**Background**

A maker of large glass panels runs its own handling lines in cleanrooms and repairs its own machines. Its people can no longer lift the heavier panels with their frames. It needs a floor-mounted six-axis industrial robot arm that takes panels from racks, turns them and sets them down at the next station. Some cells are too narrow to swing round in, so there the load must pass overhead to a station behind the arm. The control cabinet is a separate job.

**Goals**

- Carry 166 kg, gripper included, with its centre up to 300 mm in front of the tool flange, or up to 300 mm to one side close to the flange.
- Reach 2,650 mm from the vertical axis to the wrist centre.
- Turn at 110 degrees/s on the first three axes, 170 on the fourth and fifth, and 260 on the sixth.
- Swivel through at least 300 degrees.
- Return to a taught position within ±0.3 mm.
- Run day and night.
- Hold the load when power fails.
- Let a failed motor be exchanged with the arm on its floor plate and its links still joined.

**Constraints**

- Cleanroom use: no open grease, and outer faces that can be wiped.
- Mass up to 1,350 kg, the limit of the lifting gear.
- Tool flange to ISO 9409-1-160-6-M10.
- The floor plates have M20 threads at (±250, ±335) and (±335, ±250) mm from the vertical axis.
- Supply is three-phase 200 V through the cabinet. Two air lines at 6 bar must reach the upper arm.
- 150 arms a year.
- The maker is a machinery builder with machining, sheet-metal, welding, painting and assembly shops. It buys from foundries, forges, plastics moulders, gear cutters, heat treaters, electronics firms and drive suppliers.

---

**1. What the load asks of each axis**

The payload weighs 166 × 9.81 = 1,628 N. Continuous duty means that each axis must hold it within its running rating, not its peak. The worst static cases are:

- **Shoulder:** arm 80 degrees forward, everything stretched. The payload alone gives 1,628 N × 2.88 m = 4,690 N m. With the links it is about 10,000 N m (estimate).
- **Elbow:** 1,628 N × 1.70 m = 2,770 N m, and about 4,160 with forearm and wrist (estimate).
- **Roll and bend:** 1,628 N × 0.52 m = 847 N m, plus the hand's own weight.
- **Twist:** 1,628 N × 0.30 m = 488 N m.

**2. Link lengths, and a motor at the elbow**

The shoulder stands 280 mm out and 850 mm up. The lower arm is 1,200 mm long, as one of 1,180 mm would leave the reach 19 mm short. The forearm runs 1,170 mm from a line 210 mm above the elbow.

A parallel linkage would let the elbow motor sit low on the turret. But a parallelogram cannot pass its straight position, and the load must go over the top. So the elbow has its own drive and opens from 8 to 295 degrees. With the lower arm upright, the forearm can then point backward, 25 degrees below level.

**3. Halving the shoulder's load**

A 5.5 kW motor of 26.3 N m through a 219:1 reducer holds 4,890 N m at 85% efficiency. That is half of what the shoulder needs.

- A counterweight giving 5,600 N m on a 0.6 m lever would weigh 5,600 / (9.81 × 0.6) = 950 kg. That breaks the mass limit.
- A gas balancer does it with 20 kg. Its 60 mm bore and 40 mm rod at 116 bar pull 1,571 mm² × 11.6 MPa = 18.2 kN with the arm upright. At 80 degrees forward it pulls about 24.2 kN on a 0.232 m lever, or 5,600 N m.

The drive is left with about 4,400 N m at most. A 9% loss of gas pressure would use up its reserve, so regular checks must be planned. The elbow uses the same motor and reducer without a balancer.

**4. A swivel with a free centre**

A motor on the vertical axis would push the cables outside, into a loop that rubs round the base. We set the motor 200 mm off the axis. A 26-tooth pinion turns a 134-tooth gear on a hollow 37:1 reducer, and a tube of 64 mm bore carries the harness through the middle. A lip seal on the tube keeps the gears' grease from the cables.

- Peak torque is 53.8 × 0.85 × 37 × 134/26 = 8,720 N m. With about 3,000 kg m² at full stretch (estimate), it would reach 110 degrees/s in 0.7 s. But that takes 19.7 kW at the end, and the drive's 45 A at 200 V give 15.6 at most, so the longer real time must be worked out.
- The teeth have 0.2 mm of play. The reducer divides this to 0.2 / 167.5 / 37 × 2,650 = 0.09 mm at the wrist.

All six reducers are cycloidal, and their own bearings carry the joints, helped at the bend by a ball bearing on the far side. One arc-minute of play in the swivel would move the wrist centre by 0.77 mm, so play matters more here than a compact gearbox.

**5. Wrist motors behind the wrist**

Motors in the wrist would need cables that survive ±360 degrees of roll. The three 2 kW motors sit at the elbow instead and drive three shafts, one inside another. No cable crosses the wrist.

- **Roll and bend:** 9.5 × 0.85 × 1.7 × 71 gives 970 N m. This leaves 123 N m for the hand's own weight, which takes about 50 (estimate).
- **Twist:** limited by its reducer to 600 N m.

The price is a wrist full of gears, with coupled axes that the controller must correct.

**6. Iron low down, aluminium beyond the elbow**

A kilogram at the wrist costs the shoulder 9.81 × 2.37 = 23 N m. Elbow housing and forearm are therefore A356 castings. The forearm tube is 160 mm across with a 12 mm wall. Payload and wrist bend it with about 2,900 N m near its root, which is 2,900,000 / 192,000 = 15 MPa, against a fatigue strength of about 60 for the alloy. The peaks at screw holes and in hard stops are still to be worked out.

Base, turret and lower arm are ductile iron. So are the wrist housing, whose neck is only 60 mm high, and the tilting body. Twelve M16 screws on a 190 mm circle join the lower arm to the shoulder reducer. At 110 kN each and 0.15 friction they hold 18,800 N m, against a drive peak of 10,010 and about 12,000 from the brake.

**7. Ends of travel**

Urethane buffers meet solid stops one degree beyond the working range on the first three axes. The shoulder's stop bar and the swivel's dog pass their blows through 20 mm pins, so their screws do not take them in shear.

**8. Closed surfaces**

Reducers and motors have O-rings and output seals. Rolled shrouds close the base. Lids close both hubs of the lower arm, and painted covers go over the motors. The rear cover ends about 105 mm above the turret's disc. The far elbow cover ends 70 mm above the elbow's axis, because the lower arm swings there. What they leave open is sealed in itself.

**Making 150 a year**

- **Sand castings:** the large links need hollows and bosses that a weldment would build from many pieces. They get 1 degree of draft, generally 3 mm of stock on machined faces, and cores for motor and gear rooms.
- **Laser-cut steel sheet:** 2 mm shrouds and rear cover, 3 mm connector box, rolled or bent and welded where needed.
- **Vacuum-formed ABS:** the two elbow covers, 4 and 3 mm thick. Their walls lean so that they leave the form. Injection tools of this size do not suit 150 sets.
- **Turned and hobbed steel:** our own gears, case-hardened and ground.
- **Flame-cut plate:** balancer bracket, stop bar and fold bracket, machined where they seat, and the swivel dog, which is only drilled and reamed.
- **Bought:** motors with brakes and absolute encoders, reducers, mitre gears, bearings, seals, balancer, buffers and connectors.

**Cables and air**

The base harness rises through the tube to plug pairs in a pocket of the turret. Its sleeve is a dry PTFE braid, as a greased one would bring open grease into the cleanroom. From there a conduit follows the lower arm to the elbow, held by five clamps. It also carries two 6 × 4 mm air hoses.

**Assembly**

1. Screw the cable tube to the base. Fit reducer, centre gear and dog to the turret, lower it and bolt it from below.
2. Fit the swivel motor, then the shoulder's reducer and motor.
3. Bolt on the lower arm. Pin in the balancer vented, lock the arm upright with an M20 screw, then charge it.
4. Build wrist and forearm on a bench, join them to the elbow housing, add its drives and hang the upper arm.
5. Lay the harnesses, zero the axes by their gauge holes and close the covers.

**Service**

The swivel motor comes out under the rear cover, the shoulder motor under the shoulder cap and the other four under the elbow cover. The twist motor comes out only after the roll and bend motors, which block its way and two of its screws. Lock the shoulder and prop the forearm and gripper first. Vent the balancer before removing a pin keeper.

**Check against the brief**

The model that follows still lacks a rear cover closed down to the disc, the conduit's new path at the elbow and any stronger stops that the sums asked for below may call for. These hold up its release. The fence and the controller's limits must be in place before an arm first runs.

| Target | Verdict |
|---|---|
| 166 kg at the stated offsets | Met by static sums at the elbow, 85%, roll and bend, about 92% with the hand, and twist, 81% of running rating. Not shown at the shoulder, 90%: the estimated weights must be replaced by those of the pieces, and the holding torque measured |
| Reach 2,650 mm | Met: the lower arm stops 80 degrees forward, so 280 + 1,200 × sin 80° + 1,188.7 = 2,650 mm. With 1,180 mm it would be 2,631 mm. The longer arm costs 100 N m or so (estimate) and brings the shoulder's drive to about 4,400 of 4,890 N m. As 5% more load on the joint would use up the rest, the holding torque must be measured at full stretch |
| Axis speeds | Met by gearing only: the fastest motor turns at about 4,015 rpm of 4,500. Lifting at full stretch and speed takes 4,400 × 1.92 / 0.85 = 9.9 kW from the shoulder's 5.5 kW motor. The elbow and wrist motors pass their rated power too. The supplier must confirm this for short moves at 200 V, or the motors must grow. Speed under load to be tested |
| 300 degrees of swivel | Met: 330 |
| Station behind, over the top | Missed: the range of motion is there, but the conduit's arch at the elbow bends too tightly and must change (see below); its life is then to be tested |
| ±0.3 mm | Not shown: at full reach this band is 0.78 arc-minutes wide at the swivel. The supplier must state the reducers' play, and its effect over all axes must be summed. To be tested |
| Day and night | Static loads within ratings, the shoulder's subject to the weights above. Lives of reducers, gears and bearings, and motor heat, to be worked out for the cells' work cycle; life to be tested |
| Hold on power failure | Met from rest: the shoulder brake holds 55 × 219 = 12,000 N m, enough even with the balancer empty. From full speed the arm falls some way first (see below) |
| Motor exchange in place | Met by the layout, but the twist motor needs the roll and bend motors out first |
| Cleanroom | Missed: gear grease is sealed in and the harness sleeve is dry, but the space under the rear cover is hard to wipe; particle count to be tested. The rear cover must reach down to the disc and seal all round, the shoulder motor's leads included. Its way round the swivel motor, whose flange stands out as far as the cover's far side, must be worked out; the swivel motor's heat must then be checked |
| 1,350 kg | Met: 1,120 kg specified, about 1,190 by adding up the pieces; to be weighed |
| Flange, floor plate | Met: six M10 on 160 mm round a 100 mm pilot; eight 22 mm holes over the M20 threads |
| 200 V, two air lines | Met: 200 V motors, and two hoses to fittings on the far elbow cover; air flow to be tested |
| 150 a year | Processes chosen for it; not costed |

**Weak spots**

- The buffers cushion a braked overrun, not the full energy of top speed. The stops must halt the loaded arm from there without drive or brakes, at the swivel ½ × 3,000 × 1.92² = 5,500 J plus the rotor's share. This must be worked out and tested on all three axes; buffers and the parts that carry them may have to grow, but not into the shoulder's 80 degrees, which the reach needs.
- After a power failure at full speed and stretch, the shoulder may fall through an estimated 38 degrees before its brake stops it. So each cell needs a fence round all that arm and panel can sweep there before they stop, with gates locked until the arm stands still; this costs floor space, and in narrow cells safety-rated limits in the controller must confine the swivel to fit. For teaching inside it, the controller must hold the arm to 250 mm/s and move it only while the teacher grips an enabling switch.
- The conduit's loop at the shoulder flexes as on an estimated 137 mm radius, where 135 is advised. Its arch at the elbow flexes as on only about 82 mm when the forearm swings right over, so cells that work overhead will wear it sooner. The arch needs a longer loop or a turning clamp that keeps it above 135 mm; its new path must be worked out and may stand out further. The shoulder's radius must be measured on the first arm.
- Stretched out, the swivel reducer's bearings carry about 11,800 N m of tilt (estimate). The supplier must confirm this.
- A fault in the wrist's gears means bench work.

design.py (build123d, millimetres) builds the pieces and their assembly, and ends with product, the parts list, where each made piece names the folder of its shop programs. Its other words: bodies: what moves as one, the first standing still; joins: how the copies of a body hold; joints: a tree, each at 0 in the pose drawn; stops: copies that meet at the end of a range; loops: pins that close a linkage; couples: gears, screws, belts and cables; order: each copy with the way it comes from, and how far; show: about six seconds of the product at work; stands: false if it is held, hung or bolted down; mounted: what a wall, door or bench holds; yearly: how many are made in a year; spec: the ratings, loads, sizes and flows of such a product; drives: what moves each axis; tools: tool points with their payload; harnesses: wires and cables with their ends, holds and runs, cut to length; tolerances: datums, sizes and fits that matter, by piece. Part 1 of 5:

FILE: design.py
"""Six-axis cleanroom robot arm: 166 kg payload, 2650 mm reach."""

import math
from collections import namedtuple
from functools import cache

from build123d import *


X, Y, Z = Vector(1, 0, 0), Vector(0, 1, 0), Vector(0, 0, 1)

# ---------------------------------------------------------------- sizes

# Axes
SHOULDER_OUT, SHOULDER_UP = 280, 850
ARM_LENGTH, ARM_LEAN = 1200, 21
ELBOW_RISE, FOREARM_LENGTH, FLANGE_OUT = 210, 1170, 220
SWIVEL_RANGE, ARM_BACK, ARM_FORWARD = 165, 60, 80
ELBOW_FOLDED, ELBOW_OVER = 8, 295  # between the two arms
OVERRUN = 1  # degrees from the controller's limit to the buffer
ZERO_PIN, ZERO_DEPTH, SHOULDER_ZERO_R, ELBOW_ZERO_ANGLE = 6, 8, 175, 101

# Foundry and fits
DRAFT, STOCK, SPOT_FACE, EDGE_BREAK = 1, 3, 1.5, 0.3
PRESS, RING_FIT, SLIP, LOOSE, LEAD_IN = 0.03, 0.02, 0.04, 0.2, 0.5
HUB_FIT, SLEEVE_FIT = 0.02, 0.04  # keyed hubs are shrunk on, by hand at 170 C, so that no press bears on balls or teeth
SMALL_HUB_FIT = 0.01  # on the twist drive's 15 mm seats, whose bores grow least
DIAMOND_HEAD, DIAMOND_LAND, DIAMOND_WAIST = 0.995, 0.2, 0.75  # shares of a diamond pin's diameter; its distance from the round fit may be off by 0.15 at 8 across, and 0.3 at 20
SQUEEZED = 0.8  # share of its cord that a face groove leaves an O-ring
PITCH = {3: 0.5, 4: 0.7, 5: 0.8, 6: 1, 8: 1.25, 10: 1.5, 12: 1.75, 16: 2, 20: 2.5}
TAP_DRILL = {3: 2.5, 4: 3.3, 5: 4.2, 6: 5, 8: 6.8, 10: 8.5, 12: 10.2, 16: 14, 20: 17.5}
CLEARANCE = {3: 3.4, 4: 4.5, 5: 5.5, 6: 6.6, 8: 9, 10: 11, 12: 13.5, 16: 17.5, 20: 22}
COUNTERBORE = {4: 8, 5: 10, 6: 11, 8: 15, 10: 18, 12: 20, 16: 26, 20: 33}
CAP_HEAD = {3: (5.5, 2.5), 4: (7, 3), 5: (8.5, 4), 6: (10, 5), 8: (13, 6), 10: (16, 8), 12: (18, 10), 16: (24, 14), 20: (30, 17)}  # ISO 4762: head, key

# Base
FOOT_HALF, FOOT_CORNER, FOOT_PAD, FOOT_LIFT, FOOT_TOP = 375, 32, 175, 8, 30
ANCHOR_NEAR, ANCHOR_FAR, ANCHOR_D = 250, 335, 22
PEDESTAL_R, PEDESTAL_WALL, PEDESTAL_TOP, PEDESTAL_ROOF = 220, 15, 220, 185
SWIVEL_SEAT = 215
DRUM_R, DRUM_LEDGE, DRUM_SPIGOT, DRUM_TOP, SHROUD_T = 370, 56, 90, 314, 2
SHROUD_END, SHROUD_GAP, SHROUD_SCREW_Z, SHROUD_SCREW_ANGLES = 152, 0.15, 70, (20, 70, 135)
STRAP_Z, STRAP_ANGLE = 292, 1.6
PORCH_BACK, PORCH_FRONT, PORCH_HALF, PORCH_TOP, PORCH_WINDOW = -450, -290, 160, 219, 120
STOP_X, STOP_SEAT, STOP_D, STOP_FLATS, STOP_H, STOP_SPIGOT, STOP_SUNK, STOP_BOSS_R = -324, 217, 70, 54, 45, 50, 50, 44
DOG_T, DOG_RIM, DOG_ARC, DOG_NECK, DOG_TIP, DOG_DOWEL_D = 40, 283, 38, 297, 350, 20
DRAIN_R, DRAIN_Z = 140, 200
TUBE_D, TUBE_BORE, TUBE_TOP, TUBE_CORD = 75, 64, 440, 3
TUBE_FLANGE_D, TUBE_FLANGE_T, TUBE_SCREW_PCD = 108, 8, 95
BOX_BACK, BOX_FRONT, BOX_LOW, BOX_TOP, BOX_T = -650, -342, 14, 226, 3
BOX_SHIM_T = 2  # the box slides on that far clear of each of the porch's cast sides
BOX_INSIDE = PORCH_HALF + BOX_SHIM_T
BOX_HALF, BOX_SCREW_X, BOX_SCREW_Z, BOX_POST = BOX_INSIDE + BOX_T, -358, (48, 150), 12
BOX_SOCKET_Y, BOX_SOCKET_Z = (-90, 0, 90), 105
BOX_SOCKET_SIZE, BOX_SOCKET_CUT, BOX_SOCKET_HOLES = (113, 43, 4), (82, 35), (103, 32)  # heavy-duty housing, size 16 B
SERVICE_X, SERVICE_Y, SERVICE_Z, SERVICE_T, PANEL_T = (-644, -464), -230, (16, 224), 2, 3
CLINCH, WASHER_T = {5: (6.4, 8.7, 2), 6: (8.7, 11, 4)}, 1.6  # self-clinching nuts: hole, body, height
PANELS = {"Air panel": (-600, 108, 76, 168), "Signal panel": (-516, 156, 84, 112)}  # middle x, z, width, height

# Turret
DISC_R, DISC_LOW, DISC_TOP, DISC_PAD, DISC_ROOF, DISC_RIM = 365, 362, 458, 451, 436, 345
RING_R, RING_LOW, RING_T, RING_LUGS, RING_SCREW_PCD = 386, 316, 14, 12, 710
FORK_HALF, FORK_Y, FORK_HOLE_X, FORK_HOLE_Z = 138, 369, 112, (386, 430)
BARREL_R, BARREL_NEAR, BARREL_FAR = 188, -130, 45
MOTOR_SEAT_Y, OUTPUT_Y = -62, 100
POCKET_NEAR, POCKET_WALL = -240, 12
POCKET = [(-86, 445), (-86, 680, 30), (82, 852, 20), (180, 852, 20), (222, 660, 20), (222, 445)]
COLUMN = [(150, 445), (150, 720), (330, 720), (318, 610, 150), (340, 470, 30), (340, 445)]
LUG_X, LUG_FACE, LUG_TOP, LUG_SCREW_X = 66, -140, 956, 84
LID_MIDDLE, LID_SIZE, LID_T, WINDOW_SIZE = (45, 556), (244, 182), 3, (184, 122)
RATING_MIDDLE, RATING_SIZE, RATING_T = (92, 715), (82, 56), 1
LID_SCREWS = [(x, z) for x in (-105, 0, 105) for z in (-76, 76)]
GASKET_T, GASKET_FITTED, GASKET_BUSH_D = 5, 3.5, 12
BACK_PLATE_MIDDLE, BACK_PLATE_SIZE, BACK_PLATE_SCREWS = (67, 558), (306, 198), (290, 160)
GROMMET_AT, GROMMET_BORE, GROMMET_HOLE, GROMMET_D = (70, 486), 38.5, 44, 52
BOARD_SIZE, BOARD_X, BOARD_HOLES, BOARD_LIFT = (116, 84, 1.6), -26, (106, 74), 12
ENCODER_PLUGS = [(x, y) for y in (-24, 24) for x in (-32, 0, 32)]
PLUG_PAIRS = {"p1": (-40, -125), "p2": (-40, -160), "p3": (100, -125), "p4": (100, -160), "p5": (135, -125), "p6": (135, -160), "u1": (170, -125), "u2": (170, -150)}
PLUG_PAIR_Z, ARM_CONDUIT, LEAD_CONDUIT = 580, 29, 10
TURRET_CLAMP_AT, TURRET_CLAMP_TURN = (12, 152), 145  # it points into the sweep of the shoulder's loop
BATTERY_SIZE, BATTERY_X, BATTERY_SCREWS = (36, 52, 17), 64, 72
HOOD_NEAR, HOOD_FAR, HOOD_T = -190, 70, 2
HOOD = [(-296, 563), (-296, 802), (22, 958), (100, 958)]  # the rear cover's back, slope and top
HOOD_NOTCH = (36, 48)  # x and y from which it leaves room for the shoulder's buffers
POST_X, POST_Y, POST_SIZE, POST_SCREWS = -215, -210, (70, 30), 46
CAP_PROFILE, CAP_BENDS = [(170, 0), (169, 14), (158, 38), (122, 92), (42, 146)], (50, 120, 160)
CAP_WALL, CAP_DUCT_HALF, CAP_DUCT_DROP = 5, 42, 190
CAP_SCREW_PCD, CAP_SCREW_ANGLES, CAP_SCREW_SEAT = 314, (132, 215, 300), 14
SWIVEL_MOTOR_ANGLE, SWIVEL_MOTOR_SEAT = 186, 456
STOP_PAD_R, STOP_PAD_SIZE, STOP_LUG_FAR = 220, (45, 40, 15), 90
TIE_BAR_SPAN, TIE_BAR_T, TIE_SHELF = 290, 3, 20

# Lower arm: place along it, near face, far face, half width, corner radius
ARM_ROWS = [(20, 128, 232, 140, 28), (200, 140, 292, 118, 26), (390, 159, 327, 108, 24), (580, 173, 323, 104, 22),
            (790, 173, 297, 101, 22), (975, 156, 265, 111, 24), (1160, 132, 234, 124, 26)]
ARM_WALL, HUB_FACE, HUB_FLOOR, HUB_RIM = 11, 96, 135, 243
ROOT_R, ROOT_HUB_R, ROOT_POCKET_R, TOP_HUB_R, TOP_POCKET_R = 185, 150, 124, 138, 124
HUBS = [(0, ROOT_HUB_R, ROOT_POCKET_R), (ARM_LENGTH, TOP_HUB_R, TOP_POCKET_R)]
STOP_BAR_FACE, STOP_BAR_T, STOP_BAR_SCREW, BUFFER_R, BUFFER_ANGLE = 129, 30, (208, 92), 226, 11
STOP_WEDGE_H, STOP_BAR_GRIP, STOP_BAR_DOWEL, STOP_BAR_DOWEL_D = 46, 20, (224, 18), 20
LOCK_LUG = (210, -111)  # radius and angle of the transport lock: an M20 screw through it holds the arm upright
BUFFER_W, BUFFER_STUD, BUFFER_PLATE_T = 56, 8, 8
REAR_BUFFER_AT = (985, 133)  # along, y of its middle
FOLD_FOOT, FOLD_BRACKET_T, FOLD_BRACKET_TIP, FOLD_CONTACT = (149, -96, 76), 60, -60, 895  # its foot's face and ends; where the buffer meets the forearm
FOLD_SCREW_W, FOLD_SCREW_GRIP, FOLD_DOWEL_W = (-70, 22, 54), 25, -25
ELBOW_STOP_AT, ELBOW_STOP_SIZE, ELBOW_STOP_SCREWS = (1000, 151, 4), (60, 95, 35), (32, 70)
ARM_CLAMP_AT = (500, 335, 0)  # of the harness clamp on the far side
FLANK_PAD, ARM_VENT = (682, 232, -106), (861, 170, 76)
LABEL_FLATS = [(455, 170, 48, 70, 72), (470, 171, -66, 80, 44)]  # along, face, across, length, width

# Urethane buffers: length, width, height
SHOULDER_BUFFER, ELBOW_BUFFER, REAR_BUFFER = (BUFFER_W, 44, 45), (BUFFER_W, BUFFER_W, 50), (BUFFER_W, 32, BUFFER_W)
SWIVEL_BUFFER = (44, 38, 25)

# Balancer
PIVOT_X, PIVOT_Z, EAR_OUT, EAR_R = -380, 552, 235, 50
PIN_D, PIN_FACE, PIN_SEAT, PIN_CLIP_ROOM, BALANCER_Y, EYE_W, KEEPER_T = 50, 165, 63, 70, 192, 40, 6
BALANCER_SHUT, BALANCER_STROKE, BALANCER_BORE, BALANCER_BAR = 484, 300, 60, 116
GAS_JACKET, GAS_PORT = (70, 94), 6  # the gas store round the balancer's liner, and the ports that open it to the rod's side
BRACKET_PLATE, BRACKET_T, BRACKET_R, BRACKET_SCREW_X, BRACKET_DOWEL_X = 80, 50, 46, (-300, -250, -140), (-275, -170)
BRACKET_Y = PIN_FACE - BRACKET_PLATE + BRACKET_T / 2

# Elbow and forearm, from the elbow axis
ELBOW_R = 164
STRIKER_FAR = 146  # the lug that meets the rear buffer
BULKHEAD_BACK, BULKHEAD_X, GEAR_ROOM_END, ROOT_END = 194, 235, 307, 327
ROLL_SEAT_X, BEND_SEAT_X = 205, 184
# The wrist motors' bay: place, floor, far side, corner radius. Its back end is a flat on the barrel, over which the twist motor is drawn out
BAY_ROWS = [(6, 49, 68, 22), (30, 59, 68, 22), (110, 59, 68, 22), (134, 68, 68, 28), (172, 84, 84, 56), (BULKHEAD_BACK, 84, 84, 50)]
BAY_FILLET, WEB_FAR, SHELF_NEAR, SHELF_LOW = 10, 106, -160, 104
STEM_POCKET, STEM_WEB = [(170, 0, 4), (190, 26, 10), (190, 70), (204, 80, 6), (204, 98, 6), (144, 98, 5), (166, 48)], 24
MOTOR_PAD = [(-201, -62, 26), (66, -62, 26), (66, 62, 26), (-201, 62, 26)]
GEAR_CASE = [(-216, -66, 20), (-110, -88), (-55, -113), (0, -114), (55, -113, 20), (106, -68, 20), (106, 200, 16), (0, 202), (-60, 200, 16), (-62, 120), (-100, 90), (-216, 68, 20)]
GEAR_CASE_SCREWS = [(92, 52), (88, -60), (42, -99), (-42, -99), (-106, -73), (-201, -25), (-201, 25), (-102, 76), (-45, 160), (91, 160)]
HEEL, HEEL_T, HEEL_SCREWS = [(-59, -100), (-59, -175, 15), (0, -176), (59, -175, 15), (59, -100)], 30, [(-44, -154), (44, -154)]
HEEL_RIB_HALF, WASHER_SEAT_DEPTH, JOINT_WASHER = 18, 2, (13, 24, 2.5)
FOREARM_R, FOREARM_WALL, COLLAR_R, COLLAR_T, COLLAR_LUG = 80, 12, 120, 20, 10
NAME_PLATE_X, NAME_PLATE_ANGLE, NAME_PLATE_T = (452, 655), 36, 1
CLAMP_PAD_X, CLAMP_PAD_Z, CLAMP_ARM_T = 490, -86, 8
CLAMP_SIZE, CLAMP_BORE, CLAMP_BORE_UP, CLAMP_SCREWS = (30, 72, 56), 38.5, 32, 56
GUARD_Y, GUARD_T, GUARD_FOOT = 104, 3, (64, 30)
GUARD = [(32, 14), (55, 26, 6), (-20, 222, 10), (-102, 258, 4), (-102, 214, 10), (-32, 40, 20), (-32, 14)]  # from the clamp arm's pad
COVER_NEAR, COVER_FAR, COVER_EDGE_R, COVER_SEAM = -278, 112, 14, 0.2
COVER_WALL = {-1: 4, 1: 3}  # near and far half, as drawn thin from their sheets
COVER_SCREWS = [(45, 80), (45, 48)]
BACK_COVER_SCREWS = [(275, 180), (275, 285), (275, 345)]
COVER_LEAN, STANDOFF_H, STANDOFF_STUD = 0.05, 20, 10
STANDOFFS = [(232, 85, -25), (164, 45, -25), (100, 290, -14), (164, 45, 25)]  # wall, place along it, y
COVER_HOLES = [(0, 0, 286, 6), (356, 335, 64, 40)]  # for the arm's hub and the harness
COVER_NOTCH = (196, 149, 88, 100)  # for the striker
COVER_MOUTH_R, COVER_LIP, COVER_SPOUT, BACK_COVER_LOW = 91, 428, {-1: 12, 1: 8}, 70
# Facets of the elbow cover: direction of the outward normal from +x toward +z, and two (y, distance) that it passes
COVER_WALLS = [(0, 424), (63, 521), (100, 396), (164, 203), (232, 178), (257, 183), (290, 186)]
COVER_BEVELS = [(0, (-278, 349), (-125, 421)), (90, (-278, 351), (-55, 430)), (164, (-278, 106), (-130, 199)), (205, (-278, 33), (-130, 219)),
                (242, (-278, 57), (-130, 180)), (288, (-278, 89), (-130, 190)), (0, (122, 335), (50, 423)), (290, (122, 160), (60, 184)), (257, (122, 160), (60, 181))]
COVER_CHIN = [(316, (-278, 103), (-130, 170)), (316, (-130, 170), (0, 177)), (316, (122, 170), (0, 177))]
COVER_JAW = [(270, (-278, -187), (-130, -84)), (270, (-130, -84), (0, -78)), (270, (122, -84), (0, -78))]

# Wrist, from its centre
ROLL_OUTPUT, NECK_FLANGE_R, NECK_FLANGE_T = -250, 98, 16
# The neck's sections: place, half width, half height, corner radius. Its runs: barrel, two cones, blend, shank, and the flare into the knuckle
NECK_ROWS = [(-236, 69, 69, 67), (-218, 68, 66, 63), (-201, 63, 49, 40), (-194, 59, 42, 31), (-181, 54, 33, 21), (-165, 52, 30, 17), (-85, 50, 30, 17), (-68, 50, 33, 17), (-52, 50, 43, 17)]
NECK_RUNS = [(0, 1), (1, 2), (2, 3), (3, 4, 5), (5, 6), (6, 7, 8)]
KNUCKLE_R, KNUCKLE_HALF, KNUCKLE_FAR, KNUCKLE_BORE, KNUCKLE_RELIEF = 70, 52, 57, 96, 104
CHEEK_GAP, CHEEK_R, CHEEK_NEAR = 56, 137, -112
FAR_CHEEK_GAP, CHEEK_FAR, GEAR_FLOOR, TRANSFER_R = 61, 122, 98, 73
CHEEK_BEARING_AT, CHEEK_SEAL = 38, (80, 100, 7)
NOSE_R, NOSE_END, TWIST_OUTPUT = 100, 191, 196
NOSE_SLOT_X, NOSE_SLOT, CHEEK_SCREW_AT = 180, (70, 8, 3.5), (136, -96, 60)
WRIST_COVER_H, WRIST_COVER_FACE_R, WRIST_COVER_PCD = 48, 97, 258
FLANGE_R, FLANGE_BACK = 100, 193
TOOL_PCD, TOOL_PILOT, TOOL_PILOT_DEPTH = 160, 100, 8  # ISO 9409-1-160-6-M10
CROSS_SLEEVE_D, LAY_SLEEVE_D, SLEEVE_START, MITRE_ROOM_R = 84, 40, 40, 29
GEAR_LID_T, GEAR_GASKET_T, GEAR_GASKET_FITTED = 5, 1, 0.8

# Gears: module, teeth, face width
Gear = namedtuple("Gear", "module teeth width")
CENTRE_GEAR, SWIVEL_PINION = Gear(2.5, 134, 30), Gear(2.5, 26, 34)
WRIST_WHEEL, WRIST_PINION, TRANSFER_GEAR = Gear(2, 85, 16), Gear(2, 50, 16), Gear(2, 55, 14)
BEND_MITRE, TWIST_MITRE = Gear(2.5, 28, 10), Gear(2.5, 20, 11)
SPIRAL_ANGLE = 35  # of the twist's mitres, which run at 7.8 m/s: contact stress 750 MPa at the rated torque, with a load factor of 2
BACKLASH, PRESSURE_ANGLE = 0.1, 20
PINION_START, PINION_LENGTH, PINION_HUB, PINION_RECESS = 6, 92, 50, 30

# Servo motors
Motor = namedtuple("Motor", "square corner flange_t pilot pcd screw body body_end brake brake_end encoder length shaft shaft_out key")
LARGE = Motor(180, 230, 18, 114.3, 200, 12, 170, 142, 140, 178, 76, 204, 35, 55, (10, 8, 40))
SMALL = Motor(130, 164, 12, 110, 145, 8, 114, 115, 96, 140, 76, 165, 22, 55, (6, 6, 28))
# DIN 6885: width, height, length. Each seat on the wrist's shafts has two, opposite each other: counted as one and a half, they bear 90 MPa at most at the peak torque
THIN_KEY, MITRE_KEY = (6, 4, 22), (5, 5, 16)

# Cycloidal reducers; depths count back from the output face
Reducer = namedtuple("Reducer", "carrier body flange pilot front flange_front flange_back back length bore case_bolts carrier_bolts")
SWIVEL = Reducer(400, 490, 570, 490, 13, 50, 90, 118, 120, 137, (12, 530, 16), (16, 350, 12))
SHOULDER = ELBOW = Reducer(240, 282, 325, 284, 6, 25, 55, 88, 137, 52, (12, 304, 16), (16, 190, 12))
ROLL = Reducer(190, 226, 240, 150, 3, 55, 75, 83, 60, 40, (10, 205, 12), (10, 160, 12))
BEND = Reducer(140, 190, 238, 190, 8, 38, 60, 72, 80, 37, (8, 218, 12), (8, 120, 12))
TWIST = Reducer(120, 140, 183, 140, 5, 24, 44, 60, 60, 19, (8, 164, 12), (10, 80, 10))
CARRIER_DOWEL_R = {"Swivel": 175, "Shoulder": 95, "Elbow": 95, "Roll": 80, "Bend": 58, "Twist": 52}  # a diamond pin clocks each carrier on its pilot
# Their O-rings: bore, cord, depth, and the way that the groove opens along the axis (0: outward, on a pilot)
REDUCER_SEALS = {"Swivel case": (485, 3, 104, 0), "Swivel carrier": (300, 3, 0, 1), "Shoulder case": (279, 3, 70, 0), "Shoulder carrier": (135, 3, 0, 1),
                 "Elbow case": (279, 3, 70, 0), "Elbow carrier": (135, 3, 0, 1), "Roll carrier": (135, 3, 0, 1),
                 "Bend case": (198, 3, BEND.flange_back, -1), "Bend carrier": (132, 2, 0, 1), "Twist case": (135, 3, 52, 0)}

# Ball bearings to ISO 15: bore, outside, width
B6002, B6010, B6806, B6816 = (15, 32, 9), (50, 80, 16), (30, 42, 7), (80, 100, 10)
NECK_WAY, NECK_SPACER_BORE, ROLL_SPIGOT_H = 44, 39, 5
NEEDLE, THRUST, SHIM_T = ((15, 21, 16), (30, 37, 16)), (15, 28, 4), 0.5
STEADY, STEADY_DEPTH = (15, 20, 12), 190  # they leave the twist shaft a span of 530: it runs at 3510 rpm, and whirls from 6400
ROLL_SHAFT_TIP, MITRE_SEAT, WHEEL_LIP, BEND_WHEEL_HUB, ROLL_WHEEL_BOSS, ROLL_CLIP_SUNK, ROLL_BEARING_SUNK = 45, 15, 3, 27, 22, 14, 19

# Circlips: groove diameter, groove width, thickness, free edge, and the land beyond the groove
Circlip = namedtuple("Circlip", "groove width t edge land")
BEARING_CLIP = Circlip(83.5, 2.65, 2.5, 70, 4.5)  # DIN 472 80
GEAR_CLIP, LARGE_CLIP = Circlip(14.3, 1.1, 1, 18.7, 1.4), Circlip(47, 2.15, 2, 57.2, 4.5)  # DIN 471 15, DIN 471 50


# ---------------------------------------------------------------- features

HOME = Location()
SLOPE = math.tan(math.radians(DRAFT))
Hole = namedtuple("Hole", "place d depth kind", defaults=["plain"])  # goes down from its place; plain, flat, tap or ream
Seat = namedtuple("Seat", "place d height free mouth", defaults=[0, 0])  # round cut above its floor; free: the opening in the floor; mouth: height of a fit's lead-in
Flat = namedtuple("Flat", "place length width height")  # milled flat with round corners
Slot = namedtuple("Slot", "place length width height")  # as wide as its cutter
FLAT_CORNER = 11


def facing(at, way, across=None):
    """A place whose z points along way."""
    return Location(Plane(origin=at, z_dir=way, x_dir=across or (Y if abs(way.X) > 0.99 else X)))


def z_of(place):
    return Plane(place).z_dir


def polar(r, angle):
    return r * math.cos(math.radians(angle)), r * math.sin(math.radians(angle))


def circle_of(place, d, count, start=None):
    """Places on a bolt circle, which straddle its x axis unless a start is given."""
    return [place * Rot(0, 0, (180 / count if start is None else start) + 360 * k / count) * Pos(d / 2, 0, 0) for k in range(count)]


def up(height):
    return Pos(0, 0, height)


OVER = Rot(180, 0, 0)
SIDE = facing((0, 0, 0), -Y)  # its x and y are the frame's x and z
ALONG = facing((0, 0, 0), X)  # its x and y are the frame's y and z
ACROSS = facing((0, 0, 0), Y)


def outline(corners):
    """A face through (x, y) or (x, y, radius) corners."""
    points = [Vector(c[0], c[1]) for c in corners]
    ends, edges = [], []
    for k, (corner, p) in enumerate(zip(corners, points)):
        if len(corner) < 3:
            ends.append((p, None, p))
            continue
        a, b = (points[k - 1] - p).normalized(), (points[(k + 1) % len(points)] - p).normalized()
        half, r = math.acos(a.dot(b)) / 2, corner[2]
        ends.append((p + a * (r / math.tan(half)), p + (a + b).normalized() * (r / math.sin(half) - r), p + b * (r / math.tan(half))))
    for (start, middle, end), following in zip(ends, ends[1:] + ends[:1]):
        if middle is not None:
            edges.append(Edge.make_three_point_arc(start, middle, end))
        if (following[0] - end).length > 1e-6:
            edges.append(Edge.make_line(end, following[0]))
    face = Face(Wire(edges))
    return face if face.normal_at().Z > 0 else outline(corners[::-1])


def oblong(x0, x1, y0, y1, r=0):
    return [(x, y, r) if r else (x, y) for x, y in ((x0, y0), (x1, y0), (x1, y1), (x0, y1))]


def centred(length, width, r=0):
    return oblong(-length / 2, length / 2, -width / 2, width / 2, r)


def disc(r, x=0, y=0):
    return Pos(x, y) * Face(Wire.make_circle(r))


def as_face(shape):
    return outline(shape) if isinstance(shape, list) else shape


def prism(shape, low, high, place=HOME, mode=Mode.ADD, taper=0):
    """Extrudes an outline from low to high along its place's z."""
    face = place * up(low) * as_face(shape)
    extrude(face if high > low else -face, abs(high - low), taper=taper, mode=mode)


def drafted(shape, low, high, place=HOME):
    """Extrudes both ways from a mould's parting, with draft."""
    prism(shape, 0, low, place, taper=DRAFT)
    prism(shape, 0, high, place, taper=DRAFT)


def ridge(low, high, reach, place):
    """The room between two faces that stand across a parting: it is drawn along the place's x, and thickest at x = 0."""
    rise = reach * SLOPE
    section = outline([(-reach, low), (0, low - rise), (reach, low), (reach, high), (0, high + rise), (-reach, high)])
    return place * Solid.extrude(Plane.XZ.offset(-ARM_LENGTH) * section, -Y * 2 * ARM_LENGTH)


def ridged(shape, low, high, reach, place):
    """A slab of that outline whose two faces have draft."""
    slab = place * Solid.extrude(up(low - 10) * as_face(shape), Z * (high - low + 20))
    return (slab & ridge(low, high, reach, place)).solid()


def turn(profile, place=HOME, mode=Mode.ADD):
    """Revolves (radius, height) corners about their place's z."""
    revolve(place * (Plane.XZ * outline(profile)), Axis(place.position, Plane(place).z_dir), mode=mode)


def steps(*stations):
    """Corners of a stepped wall from: height, diameter, height, diameter, ... height."""
    return [(stations[k] / 2, z) for k in range(1, len(stations), 2) for z in (stations[k - 1], stations[k + 1])]


def lathed(outside, inside=None, lead=LEAD_IN):
    """The section of a turned piece from its two walls, both going up, with every square outer edge chamfered."""
    inside = inside or [(0, outside[0][1]), (0, outside[-1][1])]
    points, section = [Vector(p) for p in outside + inside[::-1]], []
    for k, p in enumerate(points):
        a, b = p - points[k - 1], points[(k + 1) % len(points)] - p
        square = p.X > 0 and a.normalized().cross(b.normalized()).Z > 0.99 and min(a.length, b.length) > 1.5 * lead
        section += [p - a.normalized() * lead, p + b.normalized() * lead] if square else [p]
    return [(p.X, p.Y) for p in section]


def drill_size(hole):
    """Diameter and depth, less the point, of the drill that starts a hole."""
    if hole.kind == "tap":
        return TAP_DRILL[hole.d], hole.depth + 3 * PITCH[hole.d]
    return (hole.d - (0.2 if hole.d < 13 else 0.5), hole.depth + 1) if hole.kind == "ream" else (hole.d, hole.depth)


def drill_point(d):
    return d / 2 / math.tan(math.radians(59))


@cache
def hole_shape(d, depth, kind):
    core, full = drill_size(Hole(None, d, depth, kind))
    section = [(0, 0), (d / 2, 0), (d / 2, -depth)] + ([(core / 2, -depth), (core / 2, -full)] if core != d else [])
    return Solid.revolve(Plane.XZ * outline(section + [(0, -full - (0 if kind == "flat" else drill_point(core)))]), 360, Axis.Z)


def drill(holes):
    for kind in ("flat", "plain", "tap", "ream"):
        if shapes := [h.place * hole_shape(*h[1:]) for h in holes if h.kind == kind]:
            add(shapes, mode=Mode.SUBTRACT)


def machine(cuts):
    for cut in cuts:
        if isinstance(cut, (Flat, Slot)):
            prism(centred(cut.length, cut.width, min(FLAT_CORNER, cut.width / 2)), 0, cut.height, cut.place, Mode.SUBTRACT)
            continue
        r, inner = cut.d / 2, cut.free / 2
        wall = [(r, cut.mouth - LEAD_IN), (r + LEAD_IN, cut.mouth)] if cut.mouth else [(r, cut.height)]
        turn([(inner, 0), (r, 0), *wall, (inner, cut.height)], cut.place, Mode.SUBTRACT)


def bore(mouth, d, depth, free=0):
    """An H7 seat with a lead-in, going down from a machined face."""
    return Seat(mouth * up(-depth), d, depth, free, depth)


def key_depth(key):
    return {(10, 8): 5, (6, 6): 3.5, (6, 4): 2.5, (5, 5): 3}[key[:2]]


def paired(key):
    return key in (THIN_KEY, MITRE_KEY)


def key_seats(d, middle, key):
    """The floor of a keyway in the +x side of a shaft, and that of its fellow in the other side."""
    return [facing(way * (d / 2 - key_depth(key)) + Z * middle, way, Z) for way in ((X, -X) if paired(key) else (X,))]


def shaft_keyway(d, middle, key):
    for seat in key_seats(d, middle, key):
        prism(centred(key[2], key[0], key[0] / 2), 0, key[1], seat, Mode.SUBTRACT)


def keyway_top(d, key):
    return d / 2 + key[1] - key_depth(key) + 0.2


def hub_keyway(d, key, low, high):
    top = keyway_top(d, key)
    prism(oblong(-top if paired(key) else 0, top, -key[0] / 2, key[0] / 2), low, high, mode=Mode.SUBTRACT)


def pitch_r(gear):
    return gear.module * gear.teeth / 2


def tip_d(gear):
    return gear.module * (gear.teeth + 2)


def tooth_gap(module, teeth):
    """The involute gap between two teeth, on the +x axis."""
    r, pressure = module * teeth / 2, math.radians(PRESSURE_ANGLE)
    base, root, out = r * math.cos(pressure), r - 1.25 * module, r + 1.15 * module

    def flank(radius, side):
        roll = math.acos(min(base / radius, 1))
        angle = (math.pi * module / 2 + BACKLASH) / (2 * r) + math.tan(roll) - roll - math.tan(pressure) + pressure
        return Vector(radius * math.cos(angle), side * radius * math.sin(angle))

    start = max(base, root)
    edges = [Edge.make_three_point_arc(flank(start, s), flank(r, s), flank(out, s)) for s in (1, -1)]
    edges += [Edge.make_line(flank(radius, 1), flank(radius, -1)) for radius in (root, out)]
    edges += [Edge.make_line(flank(root, s), flank(start, s)) for s in (1, -1) if start > root]
    return Wire(edges)


def cut_teeth(gear, low, high):
    gap = Solid.extrude(up(low - 1) * Face(tooth_gap(gear.module, gear.teeth)), Z * (high - low + 2))
    add([place * gap for place in circle_of(HOME, 0, gear.teeth)], mode=Mode.SUBTRACT)


def folded(path, t):
    """The section of a sheet that lies to the left of a path, bent on a radius of one thickness."""
    points, right, left = [Vector(p) for p in path], [], []
    for k, p in enumerate(points):
        a = (p - points[k - 1] if k else points[1] - p).normalized()
        b = (points[k + 1] - p).normalized() if k + 1 < len(points) else a
        q, bend = p + Z.cross(a + b) * (t / (1 + a.dot(b))), a.cross(b).Z
        radii = ((), ()) if abs(bend) < 1e-6 else ((2 * t,), (t,)) if bend > 0 else ((t,), (2 * t,))
        right.append((p.X, p.Y, *radii[0]))
        left.append((q.X, q.Y, *radii[1]))
    return right + left[::-1]


def rolled(r, t, low, high, start, end):
    """A sheet rolled about z between two angles."""
    revolve(Rot(0, 0, start) * (Plane.XZ * outline(oblong(r, r + t, low, high))), Axis.Z, end - start)


def radial(r, angle, z):
    return Rot(0, 0, angle) * facing((r, 0, z), X)


# ---------------------------------------------------------------- places

ARM = Pos(SHOULDER_OUT, 0, SHOULDER_UP) * Rot(0, -90 - ARM_LEAN, 0)
KNEE = Pos((ARM * Pos(ARM_LENGTH, 0, 0)).position)
FORE = KNEE * up(ELBOW_RISE)
WRIST = FORE * Pos(FOREARM_LENGTH, 0, 0)
SHOULDER_FAR = Pos(SHOULDER_OUT, 0, SHOULDER_UP) * ACROSS
SHOULDER_NEAR = Pos(SHOULDER_OUT, 0, SHOULDER_UP) * SIDE
CAP = SHOULDER_NEAR * up(-BARREL_NEAR)
CAP_BOSSES = [Rot(0, 0, angle) * Pos(CAP_SCREW_PCD / 2, 0) for angle in CAP_SCREW_ANGLES]
LID = facing((LID_MIDDLE[0], POCKET_NEAR - GASKET_FITTED - LID_T, LID_MIDDLE[1]), Y)
BOARD = LID * Pos(BOARD_X, 0, BOARD_LIFT)
BATTERY = LID * Pos(BATTERY_X, 0, BOARD_LIFT)
BOARD_POSTS = [Pos(i * BOARD_HOLES[0] / 2, j * BOARD_HOLES[1] / 2) for i in (-1, 1) for j in (-1, 1)]
BATTERY_POSTS = [Pos(0, j * BATTERY_SCREWS / 2) for j in (-1, 1)]
LID_POSTS = [*(BOARD * p for p in BOARD_POSTS), *(BATTERY * p for p in BATTERY_POSTS)]
BOX_MIDDLE = (BOX_BACK + PORCH_BACK) / 2
BOX_LIDS = [Pos(BOX_MIDDLE, 0, BOX_TOP - BOX_T), Pos(BOX_MIDDLE, 0, BOX_LOW + BOX_T) * OVER]
BOX_POSTS = [Pos(i * 82, j * (BOX_INSIDE - BOX_POST / 2)) for i in (-1, 1) for j in (-1, 1)]
BOX_SHIMS = [facing((BOX_SCREW_X, y, 0), -Y) for y in (-PORCH_HALF, BOX_INSIDE)]
BOX_SOCKETS = [facing((BOX_BACK, y, BOX_SOCKET_Z), -X, Z) for y in BOX_SOCKET_Y]
PANEL_PLACES = {name: facing((x, SERVICE_Y, z), -Y) for name, (x, z, _, _) in PANELS.items()}
AIR_PORTS = [Pos(x, y) for y in (-30, 20) for x in (-17, 17)]
AIR_INLETS = [PANEL_PLACES["Air panel"] * port * up(PANEL_T) for port in AIR_PORTS]
AIR_OUTLETS = [KNEE * facing((x, COVER_FAR, 280), Y) for x in (-70, -35)]
TIE_BAR = facing((PORCH_BACK, 0, 50), -X)
BACK_PLATE, GROMMET, POCKET_TIE = (facing((x, BARREL_FAR, z), Y) for x, z in (BACK_PLATE_MIDDLE, GROMMET_AT, (0, 600)))
EARTH = facing((PORCH_BACK, -134, 150), -X)
POST = Pos(POST_X, POST_Y, DISC_PAD)
TIE_MOUNTS = [facing((x, -268, DISC_TOP - 268 * SLOPE), Z - Y * SLOPE) for x in (-30, 130)]
LEAD_CLAMP = facing((SHOULDER_OUT, BARREL_NEAR + 5, 632), -Y, Z)

# Output faces of the reducers; a carrier stands turned with the link that it is bolted to
OUTPUT = {"Swivel": up(SWIVEL_SEAT) * OVER, "Shoulder": SHOULDER_FAR * up(OUTPUT_Y), "Elbow": KNEE * ACROSS * up(OUTPUT_Y) * Rot(0, 0, 180 / ELBOW.case_bolts[2]),
          "Roll": WRIST * ALONG * up(ROLL_OUTPUT), "Bend": WRIST * ACROSS * up(-KNUCKLE_HALF), "Twist": WRIST * ALONG * up(TWIST_OUTPUT)}
CARRIER = {**OUTPUT, "Shoulder": ARM * ACROSS * up(OUTPUT_Y), "Elbow": ARM * Pos(ARM_LENGTH, 0, 0) * ACROSS * up(OUTPUT_Y)}
REDUCERS = {"Swivel": SWIVEL, "Shoulder": SHOULDER, "Elbow": ELBOW, "Roll": ROLL, "Bend": BEND, "Twist": TWIST}
CARRIER_DOWELS = {name: CARRIER[name] * Pos(r, 0) for name, r in CARRIER_DOWEL_R.items()}

# Motor flanges, and the rotors, which stand turned so that their teeth mesh
SWIVEL_SPAN, WRIST_SPAN, TRANSFER_SPAN = pitch_r(CENTRE_GEAR) + pitch_r(SWIVEL_PINION), pitch_r(WRIST_WHEEL) + pitch_r(WRIST_PINION), 2 * pitch_r(TRANSFER_GEAR)
ROLL_MOTOR_ANGLE = 24 * 360 / WRIST_WHEEL.teeth - 90  # whole teeth from the bend motor, so that its pinion slides through both wheels
ROLL_MOTOR_AT = polar(WRIST_SPAN, 90 - ROLL_MOTOR_ANGLE)
LARGE_MOTORS = [facing((*polar(SWIVEL_SPAN, SWIVEL_MOTOR_ANGLE), SWIVEL_MOTOR_SEAT), -Z, -Y),
                facing((SHOULDER_OUT, MOTOR_SEAT_Y, SHOULDER_UP), Y, -Z), KNEE * facing((0, MOTOR_SEAT_Y, 0), Y, Z)]
SMALL_MOTORS = [FORE * facing((ROLL_SEAT_X, *ROLL_MOTOR_AT), X, -Y), FORE * facing((BEND_SEAT_X, -WRIST_SPAN, 0), X, -Y), FORE * facing((BEND_SEAT_X, 0, 0), X, Y)]
LARGE_ROTORS = [Pos(LARGE_MOTORS[0].position) * Rot(0, 0, SWIVEL_MOTOR_ANGLE + 180 / SWIVEL_PINION.teeth) * OVER, *LARGE_MOTORS[1:]]
ROLL_SHAFT, BEND_SHAFT, TWIST_SHAFT = (WRIST * ALONG * Rot(0, 0, angle) for angle in (90 - ROLL_MOTOR_ANGLE, 180, 0))
SMALL_ROTORS = [Pos(motor.position) * Rot(*shaft.orientation) * Rot(0, 0, 180 / WRIST_PINION.teeth) for motor, shaft in zip(SMALL_MOTORS, (ROLL_SHAFT, BEND_SHAFT))] + SMALL_MOTORS[2:]
SLEEVE_TOP = SWIVEL_SEAT + SWIVEL.length + 14
CENTRE = up(SLEEVE_TOP) * Rot(0, 0, SWIVEL_MOTOR_ANGLE)
CROSS_TURN = 180 / TWIST_MITRE.teeth
LAY_TURN = -CROSS_TURN % (360 / TRANSFER_GEAR.teeth)
TRANSFERS = [WRIST * ACROSS * Rot(0, 0, CROSS_TURN), WRIST * Pos(TRANSFER_SPAN, 0, 0) * ACROSS * Rot(0, 0, LAY_TURN)]
BEND_INPUT = WRIST * ACROSS * Rot(0, 0, 180 / BEND_MITRE.teeth)
TWIST_INPUT = WRIST * facing((TRANSFER_SPAN, 0, 0), -X) * Rot(0, 0, LAY_TURN + CROSS_TURN)
WRIST_COVER = WRIST * SIDE * up(-CHEEK_NEAR)
GEAR_LID = WRIST * ACROSS * up(CHEEK_FAR + GEAR_GASKET_FITTED)

# Stations on the three wrist shafts, from the wrist centre
ROLL_WHEEL_AT, BEND_WHEEL_AT = (seat + PINION_START + PINION_LENGTH - WRIST_WHEEL.width - FOREARM_LENGTH for seat in (ROLL_SEAT_X, BEND_SEAT_X))
ROLL_BEARING_AT, ROLL_SHAFT_END = GEAR_ROOM_END + ROLL_BEARING_SUNK - FOREARM_LENGTH, ROLL_OUTPUT - 45
TWIST_SHAFT_START = BEND_SEAT_X + SMALL.shaft_out + 2 - FOREARM_LENGTH
ROLL_SHAFT_START, BEND_SHAFT_START = ROLL_WHEEL_AT + ROLL_CLIP_SUNK - LARGE_CLIP.width - LARGE_CLIP.land, BEND_WHEEL_AT + 2
BEND_MITRE_BACK, BEND_MITRE_FRONT, TWIST_MITRE_BACK, TWIST_MITRE_FRONT = 60, 35, 31, 13
MITRE_TIP = TWIST_MITRE_FRONT - GEAR_CLIP.width - GEAR_CLIP.land
BEND_SHAFT_MOUTHS = [up(-BEND_MITRE_FRONT), up(BEND_SHAFT_START) * OVER]
COLLAR_X = FOREARM_LENGTH + ROLL_OUTPUT - ROLL.flange_back

# The balancer is shortest with the lower arm upright
EAR_ANGLE = math.degrees(math.atan2(PIVOT_Z - SHOULDER_UP, PIVOT_X - SHOULDER_OUT)) + 270
EAR_AT = polar(EAR_OUT, EAR_ANGLE)
PINS = [facing((PIVOT_X, PIN_FACE, PIVOT_Z), Y), ARM * facing((EAR_AT[0], PIN_FACE, EAR_AT[1]), Y)]
PIN_END = BALANCER_Y + EYE_W / 2 + 0.2 - PIN_FACE
BALANCER_WAY = (PINS[1].position - PINS[0].position).normalized()
EYES = [facing((pin * up(BALANCER_Y - PIN_FACE)).position, BALANCER_WAY, Y) for pin in PINS]
BRACKET = Pos(PIVOT_X, PIN_FACE, PIVOT_Z) * SIDE
SWIVEL_PINION_END = SWIVEL_MOTOR_SEAT - SLEEVE_TOP + 6
PINION_WASHER_AT = SWIVEL_PINION_END - KEEPER_T - 10
END_WASHERS = [rotor * up(PINION_START + PINION_HUB) for rotor in SMALL_ROTORS[:2]]
KEEPERS = [pin * up(PIN_END) for pin in PINS]
BRACKET_DOWELS = [Pos(x, BRACKET_Y, DISC_PAD) for x in BRACKET_DOWEL_X]

# Harness clamps from the turret to the elbow; the harness runs along their x
CLAMP_ARM = FORE * facing((CLAMP_PAD_X, 0, CLAMP_PAD_Z), -Z)
CLAMP_ARM_END = Pos(-175, -340) * Rot(0, 0, 50)
CABLE_GUARD = Pos(CLAMP_ARM.position)
HUB_LIDS = [ARM * facing((s, HUB_RIM, 0), Y) for s, _, _ in HUBS]
ROOT_CLAMP_ARM, ROOT_CLAMP_END = HUB_LIDS[0] * Pos(-134, 0, LID_T), Pos(-62, 14) * Rot(0, 0, 45)
CLAMPS = [facing((*TURRET_CLAMP_AT, DISC_TOP - TURRET_CLAMP_AT[1] * SLOPE), Z + Y * SLOPE, X) * Rot(0, 0, TURRET_CLAMP_TURN), ROOT_CLAMP_ARM * ROOT_CLAMP_END * up(CLAMP_ARM_T), ARM * facing(ARM_CLAMP_AT, Y) * Rot(0, 0, 15),
          CLAMP_ARM * CLAMP_ARM_END * up(CLAMP_ARM_T), FORE * facing((ROOT_END, -8, 132), X, -Y)]
CLAMP_BODIES = ["turret"] + ["lower arm"] * 2 + ["forearm"] * 2

# End stops of the swivel
DOG = up(SWIVEL_SEAT + SWIVEL.flange_front - DOG_T)
DOG_DOWELS = [DOG * facing((*polar(SWIVEL.case_bolts[1] / 2, side * 360 / SWIVEL.case_bolts[2]), DOG_T), -Z, Y) for side in (-1, 1)]
STOP = Pos(STOP_X, 0, STOP_SEAT)
SWIVEL_BUFFERS = [facing((0, side * STOP_FLATS / 2, STOP_H - SWIVEL_BUFFER[1] / 2), Y * side) for side in (-1, 1)]

# End stops of the shoulder; a lug's x points to its buffer as they first touch
STOP_BAR = ARM * SIDE * up(-STOP_BAR_FACE)
SHOULDER_BUFFERS = [Rot(0, 0, side * BUFFER_ANGLE) * Pos(BUFFER_R, side * (BUFFER_W - SHOULDER_BUFFER[1]) / 2, STOP_BAR_T) for side in (-1, 1)]
STOP_BAR_DOWELS = [STOP_BAR * Pos(STOP_BAR_DOWEL[0], side * STOP_BAR_DOWEL[1]) for side in (-1, 1)]
STOP_LUGS = {side: SHOULDER_NEAR * Rot(0, 0, 90 + side * (lean + OVERRUN + BUFFER_ANGLE)) for side, lean in ((-1, ARM_FORWARD), (1, ARM_BACK))}
STOP_LUG_FACE, STOP_PAD_Y = BUFFER_W / 2 + STOP_PAD_SIZE[2], STOP_LUG_FAR - STOP_PAD_SIZE[1] / 2
STOP_PADS = [lug * facing((STOP_PAD_R, side * STOP_LUG_FACE, -STOP_PAD_Y), -Y * side - Z * SLOPE) for side, lug in STOP_LUGS.items()]

# End stops of the elbow; the x of OVERHEAD points to the shoulder as the rear buffer first touches
ELBOW_STOP = ARM * facing(ELBOW_STOP_AT, -Y, Z)
ELBOW_STOP_REAR = ELBOW_STOP_AT[2] + ELBOW_STOP_SIZE[0] / 2
OVERHEAD, REAR_FACE = Rot(0, 0, -OVERRUN - ELBOW_OVER), -ELBOW_STOP_REAR - REAR_BUFFER[2]
REAR_BUFFER_SEAT = ARM * facing((*REAR_BUFFER_AT, ELBOW_STOP_REAR), Z)
FOLDED = Pos(ARM_LENGTH, 0, 0) * Rot(0, 180 + OVERRUN - ELBOW_FOLDED, 0)  # the elbow's frame on the lower arm as the roll reducer's case meets the large buffer
FOLD_SEAT = FOLDED * facing((FOLD_CONTACT, 0, ELBOW_RISE - ROLL.body / 2 - ELBOW_BUFFER[2] - BUFFER_PLATE_T), Z, -Y)
BUFFER_PLATE = ARM * FOLD_SEAT
FOLD_BRACKET = ARM * ALONG * up(FOLD_SEAT.position.X)
FOLD_PAD = ARM * facing((FOLD_SEAT.position.X, FOLD_FOOT[0], 0), -Y, Z)
FOLD_DOWEL = FOLD_PAD * Pos(FOLD_DOWEL_W, 0)

COVER_BRACKET_X, COVER_BRACKET_T = 112, 4
DOWEL_SPOTS = [Vector(BULKHEAD_X, y, z) for y, z in ((-165, -64), (94, 112))]
DOWELS = [FORE * facing(spot, X, DOWEL_SPOTS[1] - DOWEL_SPOTS[0]) for spot in DOWEL_SPOTS]


def cover_spot(angle, along, y):
    """A place on the outside of one of the elbow cover's walls."""
    lean = math.copysign(COVER_LEAN, y)
    return KNEE * SIDE * Rot(0, 0, angle - 90) * facing((along, dict(COVER_WALLS)[angle] - lean * y, -y), Y - Z * lean)


COVER_SPOTS = [cover_spot(*row) for row in STANDOFFS]
STANDOFF_FEET = [spot * up(-COVER_WALL[math.copysign(1, row[2])] - STANDOFF_H) for spot, row in zip(COVER_SPOTS, STANDOFFS)]

# ---------------------------------------------------------------- screws
# Class 12.9. All go in with medium thread-locker, which also seals the holes that open into grease; it is not drawn

Screws = namedtuple("Screws", "d length grip seats")  # ISO 4762; a seat is under the head, and grip is the length before the thread


def case_screws(name, depth, length, grip, turned=False, keep=None):
    d, pcd, count = REDUCERS[name].case_bolts
    ring = circle_of(OUTPUT[name] * up(-depth), pcd, count)
    return Screws(d, length, grip, [ring[k] * (OVER if turned else HOME) for k in keep or range(count)])


def carrier_screws(name, depth, length, turned=False):
    d, pcd, count = REDUCERS[name].carrier_bolts
    return Screws(d, length, abs(depth), [p * (OVER if turned else HOME) for p in circle_of(CARRIER[name] * up(-depth), pcd, count)])


def motor_screws(motor, places, length):
    return Screws(motor.screw, length, motor.flange_t, [p * OVER for place in places for p in circle_of(place * up(-motor.flange_t), motor.pcd, 4)])


def joint_screws(length, front, spots):
    """The forearm's screws bear on hardened washers on milled seats, have over two diameters of thread, and are tightened to 100 N m for 50 kN each."""
    x = front - WASHER_SEAT_DEPTH + JOINT_WASHER[2]
    return Screws(12, length, x - BULKHEAD_X, [FORE * facing((x, y, z), X) for y, z in spots])


def pairs(places, span, height):
    return [place * Pos(0, side * span / 2, height) for place in places for side in (-1, 1)]


STRAP_ANGLES = (0, SHROUD_END, -SHROUD_END)
SCREWS = {
    "Swivel carrier screw": carrier_screws("Swivel", PEDESTAL_ROOF + 2 - SWIVEL_SEAT, 55),
    "Swivel case screw": case_screws("Swivel", SWIVEL.flange_front, 60, 40, keep=range(2, 14)),
    "Dog screw": case_screws("Swivel", SWIVEL.flange_front - DOG_T, 100, 40 + DOG_T, keep=range(-2, 2)),
    "Tube screw": Screws(6, 16, TUBE_FLANGE_T, circle_of(up(SWIVEL_SEAT + TUBE_FLANGE_T), TUBE_SCREW_PCD, 4)),
    "Centre gear screw": Screws(8, 30, 16, circle_of(CENTRE * up(16), 110, 6)),
    "Ring screw": Screws(6, 25, RING_T - SPOT_FACE, [p * OVER for p in circle_of(up(DISC_LOW - RING_T + SPOT_FACE), RING_SCREW_PCD, RING_LUGS, 0)]),
    "Shroud screw": Screws(8, 16, SHROUD_T, [radial(DRUM_R + SHROUD_T, side * a, SHROUD_SCREW_Z) for side in (-1, 1) for a in SHROUD_SCREW_ANGLES]),
    "Strap screw": Screws(8, 10, SHROUD_T, [radial(DRUM_R + SHROUD_T, a + side * STRAP_ANGLE, STRAP_Z) for a in STRAP_ANGLES for side in (-1, 1)]),

    "Box screw": Screws(8, 20, BOX_T + BOX_SHIM_T, [facing((BOX_SCREW_X, side * BOX_HALF, z), Y * side) for side in (-1, 1) for z in BOX_SCREW_Z]),
    "Box lid screw": Screws(5, 14, BOX_T, [lid * post * up(BOX_T) for lid in BOX_LIDS for post in BOX_POSTS]),
    "Socket screw": Screws(4, 14, BOX_SOCKET_SIZE[2] + BOX_T, pairs([place * Pos(i * BOX_SOCKET_HOLES[0] / 2, 0) for place in BOX_SOCKETS for i in (-1, 1)], BOX_SOCKET_HOLES[1], BOX_SOCKET_SIZE[2])),
    "Panel screw": Screws(5, 8, PANEL_T, [PANEL_PLACES[n] * Pos(i * (w / 2 - 10), j * (h / 2 - 10), PANEL_T) for n, (_, _, w, h) in PANELS.items() for i in (-1, 1) for j in (-1, 1)]),
    "Tie bar screw": Screws(6, 12, TIE_BAR_T, [TIE_BAR * Pos(side * TIE_BAR_SPAN / 2, 0, TIE_BAR_T) for side in (-1, 1)]),
    "Back plate screw": Screws(6, 12, LID_T, pairs([BACK_PLATE * Pos(i * BACK_PLATE_SCREWS[0] / 2, 0) for i in (-1, 1)], BACK_PLATE_SCREWS[1], LID_T)),
    "Earth screw": Screws(6, 12, 1, [EARTH * up(1)]),
    "Large motor screw": motor_screws(LARGE, LARGE_MOTORS, 35),
    "Small motor screw": motor_screws(SMALL, SMALL_MOTORS, 25),
    "Input gear screw": Screws(10, 35, 19, [place * up(LARGE.shaft_out + 19) for place in LARGE_ROTORS[1:]]),
    "Pinion screw": Screws(10, 65, PINION_WASHER_AT + KEEPER_T - LARGE.shaft_out, [LARGE_ROTORS[0] * up(PINION_WASHER_AT + KEEPER_T)]),
    "End screw": Screws(8, 25, PINION_START + PINION_HUB + KEEPER_T - SMALL.shaft_out, [place * up(KEEPER_T) for place in END_WASHERS]),
    "Keeper screw": Screws(10, 25, KEEPER_T, [place * up(KEEPER_T) for place in KEEPERS]),
    "Bracket screw": Screws(16, 65, 40, [Pos(x, BRACKET_Y, DISC_PAD + 40) for x in BRACKET_SCREW_X]),
    "Lid screw": Screws(8, 16, LID_T + GASKET_FITTED, [LID * Pos(x, y) * OVER for x, y in LID_SCREWS]),
    "Board screw": Screws(3, 8, BOARD_SIZE[2], [post * up(BOARD_SIZE[2]) for post in LID_POSTS]),
    "Rear cover screw": Screws(8, 16, HOOD_T, [*(Pos(LUG_SCREW_X, y, LUG_TOP + HOOD_T) for y in (-85, -30)), *(facing((LUG_SCREW_X, LUG_FACE - HOOD_T, z), -Y) for z in (876, 918))]),
    "Post screw": Screws(8, 130, HOOD[0][1] + HOOD_T - DISC_PAD, pairs([POST * Rot(0, 0, 90)], POST_SCREWS, HOOD[0][1] + HOOD_T - DISC_PAD)),
    "Cap screw": Screws(6, 25, CAP_SCREW_SEAT, [CAP * boss * up(CAP_SCREW_SEAT) for boss in CAP_BOSSES]),
    "Tie mount screw": Screws(4, 10, 2, [place * Pos(0, 12, 2) for place in TIE_MOUNTS]),
    "Lead clamp screw": Screws(6, 65, 52, pairs([LEAD_CLAMP], 32, 52)),
    "Shoulder case screw": case_screws("Shoulder", SHOULDER.flange_front, 50, 30),
    "Shoulder carrier screw": carrier_screws("Shoulder", OUTPUT_Y - HUB_FLOOR, 60),
    "Elbow case screw": case_screws("Elbow", ELBOW.flange_front, 55, 30),
    "Elbow carrier screw": carrier_screws("Elbow", OUTPUT_Y - HUB_FLOOR, 60),
    "Stop bar screw": Screws(16, 45, STOP_BAR_GRIP, pairs([STOP_BAR * Pos(STOP_BAR_SCREW[0], 0)], 2 * STOP_BAR_SCREW[1], STOP_BAR_GRIP)),
    "Fold bracket screw": Screws(16, 50, FOLD_SCREW_GRIP, [FOLD_PAD * Pos(w, 0, FOLD_SCREW_GRIP) for w in FOLD_SCREW_W]),
    "Buffer screw": Screws(8, 20, 11, [STOP_BAR * place * up(-11) * OVER for place in SHOULDER_BUFFERS]),
    "Stop bolt": Screws(6, 20, 8, pairs([pad * Pos(8, 0) for pad in STOP_PADS], 20, 8)),
    "Elbow stop screw": Screws(12, 40, 22, pairs([ELBOW_STOP * Pos(i * ELBOW_STOP_SCREWS[0] / 2, 0) for i in (-1, 1)], ELBOW_STOP_SCREWS[1], 22)),
    "Hub lid screw": Screws(6, 12, LID_T, [p for lid, (_, hub, pocket) in zip(HUB_LIDS, HUBS) for p in circle_of(lid * up(LID_T), hub + pocket, 6)]),
    "Vent screw": Screws(8, 10, 0, [ARM * facing(ARM_VENT, -Y)]),
    "Buffer plate screw": Screws(8, 20, BUFFER_PLATE_T, pairs([BUFFER_PLATE * Pos(46, 0)], 40, BUFFER_PLATE_T)),
    "Clamp screw": Screws(8, 70, CLAMP_SIZE[2], pairs(CLAMPS, CLAMP_SCREWS, CLAMP_SIZE[2])),
    "Clamp arm screw": Screws(8, 20, CLAMP_ARM_T, pairs([CLAMP_ARM * Rot(0, 0, 90)], 44, CLAMP_ARM_T)),
    "Root clamp arm screw": Screws(8, 25, CLAMP_ARM_T + LID_T, pairs([ROOT_CLAMP_ARM], CLAMP_SCREWS, CLAMP_ARM_T)),
    "Guard screw": Screws(6, 12, GUARD_T, [CABLE_GUARD * Pos(x, GUARD_Y + GUARD_FOOT[1] - 10, GUARD_T) for x in (-18, 18)]),
    "Forearm screw": joint_screws(120, ROOT_END, GEAR_CASE_SCREWS),
    "Heel screw": joint_screws(60, BULKHEAD_X + HEEL_T, HEEL_SCREWS),
    "Name plate screw": Screws(5, 8, NAME_PLATE_T, [FORE * ALONG * radial(FOREARM_R + NAME_PLATE_T, 180 + side * (NAME_PLATE_ANGLE - 12), x) for side in (-1, 1) for x in (NAME_PLATE_X[0] + 9, NAME_PLATE_X[1] - 9)]),
    "Cover bracket screw": Screws(8, 20, COVER_BRACKET_T, [KNEE * facing((x, MOTOR_SEAT_Y - COVER_BRACKET_T, z), -Y) for x, z in ((136, 48), (136, 80))]),
    "Cover screw": Screws(6, 16, COVER_WALL[-1] + WASHER_T, [p * up(WASHER_T) for p in (*(KNEE * facing((x, COVER_NEAR, z), -Y) for x, z in COVER_SCREWS), *COVER_SPOTS[:3])]),
    "Back cover screw": Screws(6, 16, COVER_WALL[1] + WASHER_T, [p * up(WASHER_T) for p in (*(KNEE * facing((x, COVER_FAR, z), Y) for x, z in BACK_COVER_SCREWS), COVER_SPOTS[3])]),
    "Roll case screw": case_screws("Roll", ROLL.flange_back + COLLAR_T, 35, COLLAR_T, True),
    "Roll carrier screw": carrier_screws("Roll", -NECK_FLANGE_T, 35),
    "Bend carrier screw": carrier_screws("Bend", BEND.length - 9, 90, True),
    "Bend case screw": case_screws("Bend", BEND.flange_back + 20, 55, 42, True),
    "Wrist cover screw": Screws(6, 20, 8, circle_of(WRIST_COVER * up(8), WRIST_COVER_PCD, 16)),
    "Cheek screw": Screws(8, 10, 0, [WRIST * facing(CHEEK_SCREW_AT, -Y)]),  # it closes a spare thread
    "Gear lid screw": Screws(5, 14, GEAR_LID_T + GEAR_GASKET_FITTED, [GEAR_LID * Pos(x, 0, GEAR_LID_T) * Pos(*polar(TRANSFER_R - 6, a + b)) for x, a in ((0, 180), (TRANSFER_SPAN, 0)) for b in (-90, -30, 30, 90)]),
    "Twist case screw": case_screws("Twist", TWIST.flange_front, 30, 20),
    "Flange screw": carrier_screws("Twist", -6, 20),
}
JOINT_WASHERS = [seat * up(-JOINT_WASHER[2]) for name in ("Forearm screw", "Heel screw") for seat in SCREWS[name].seats]


def seats(name, frame, keep):
    return [frame.inverse() * seat for seat in SCREWS[name].seats[keep]]
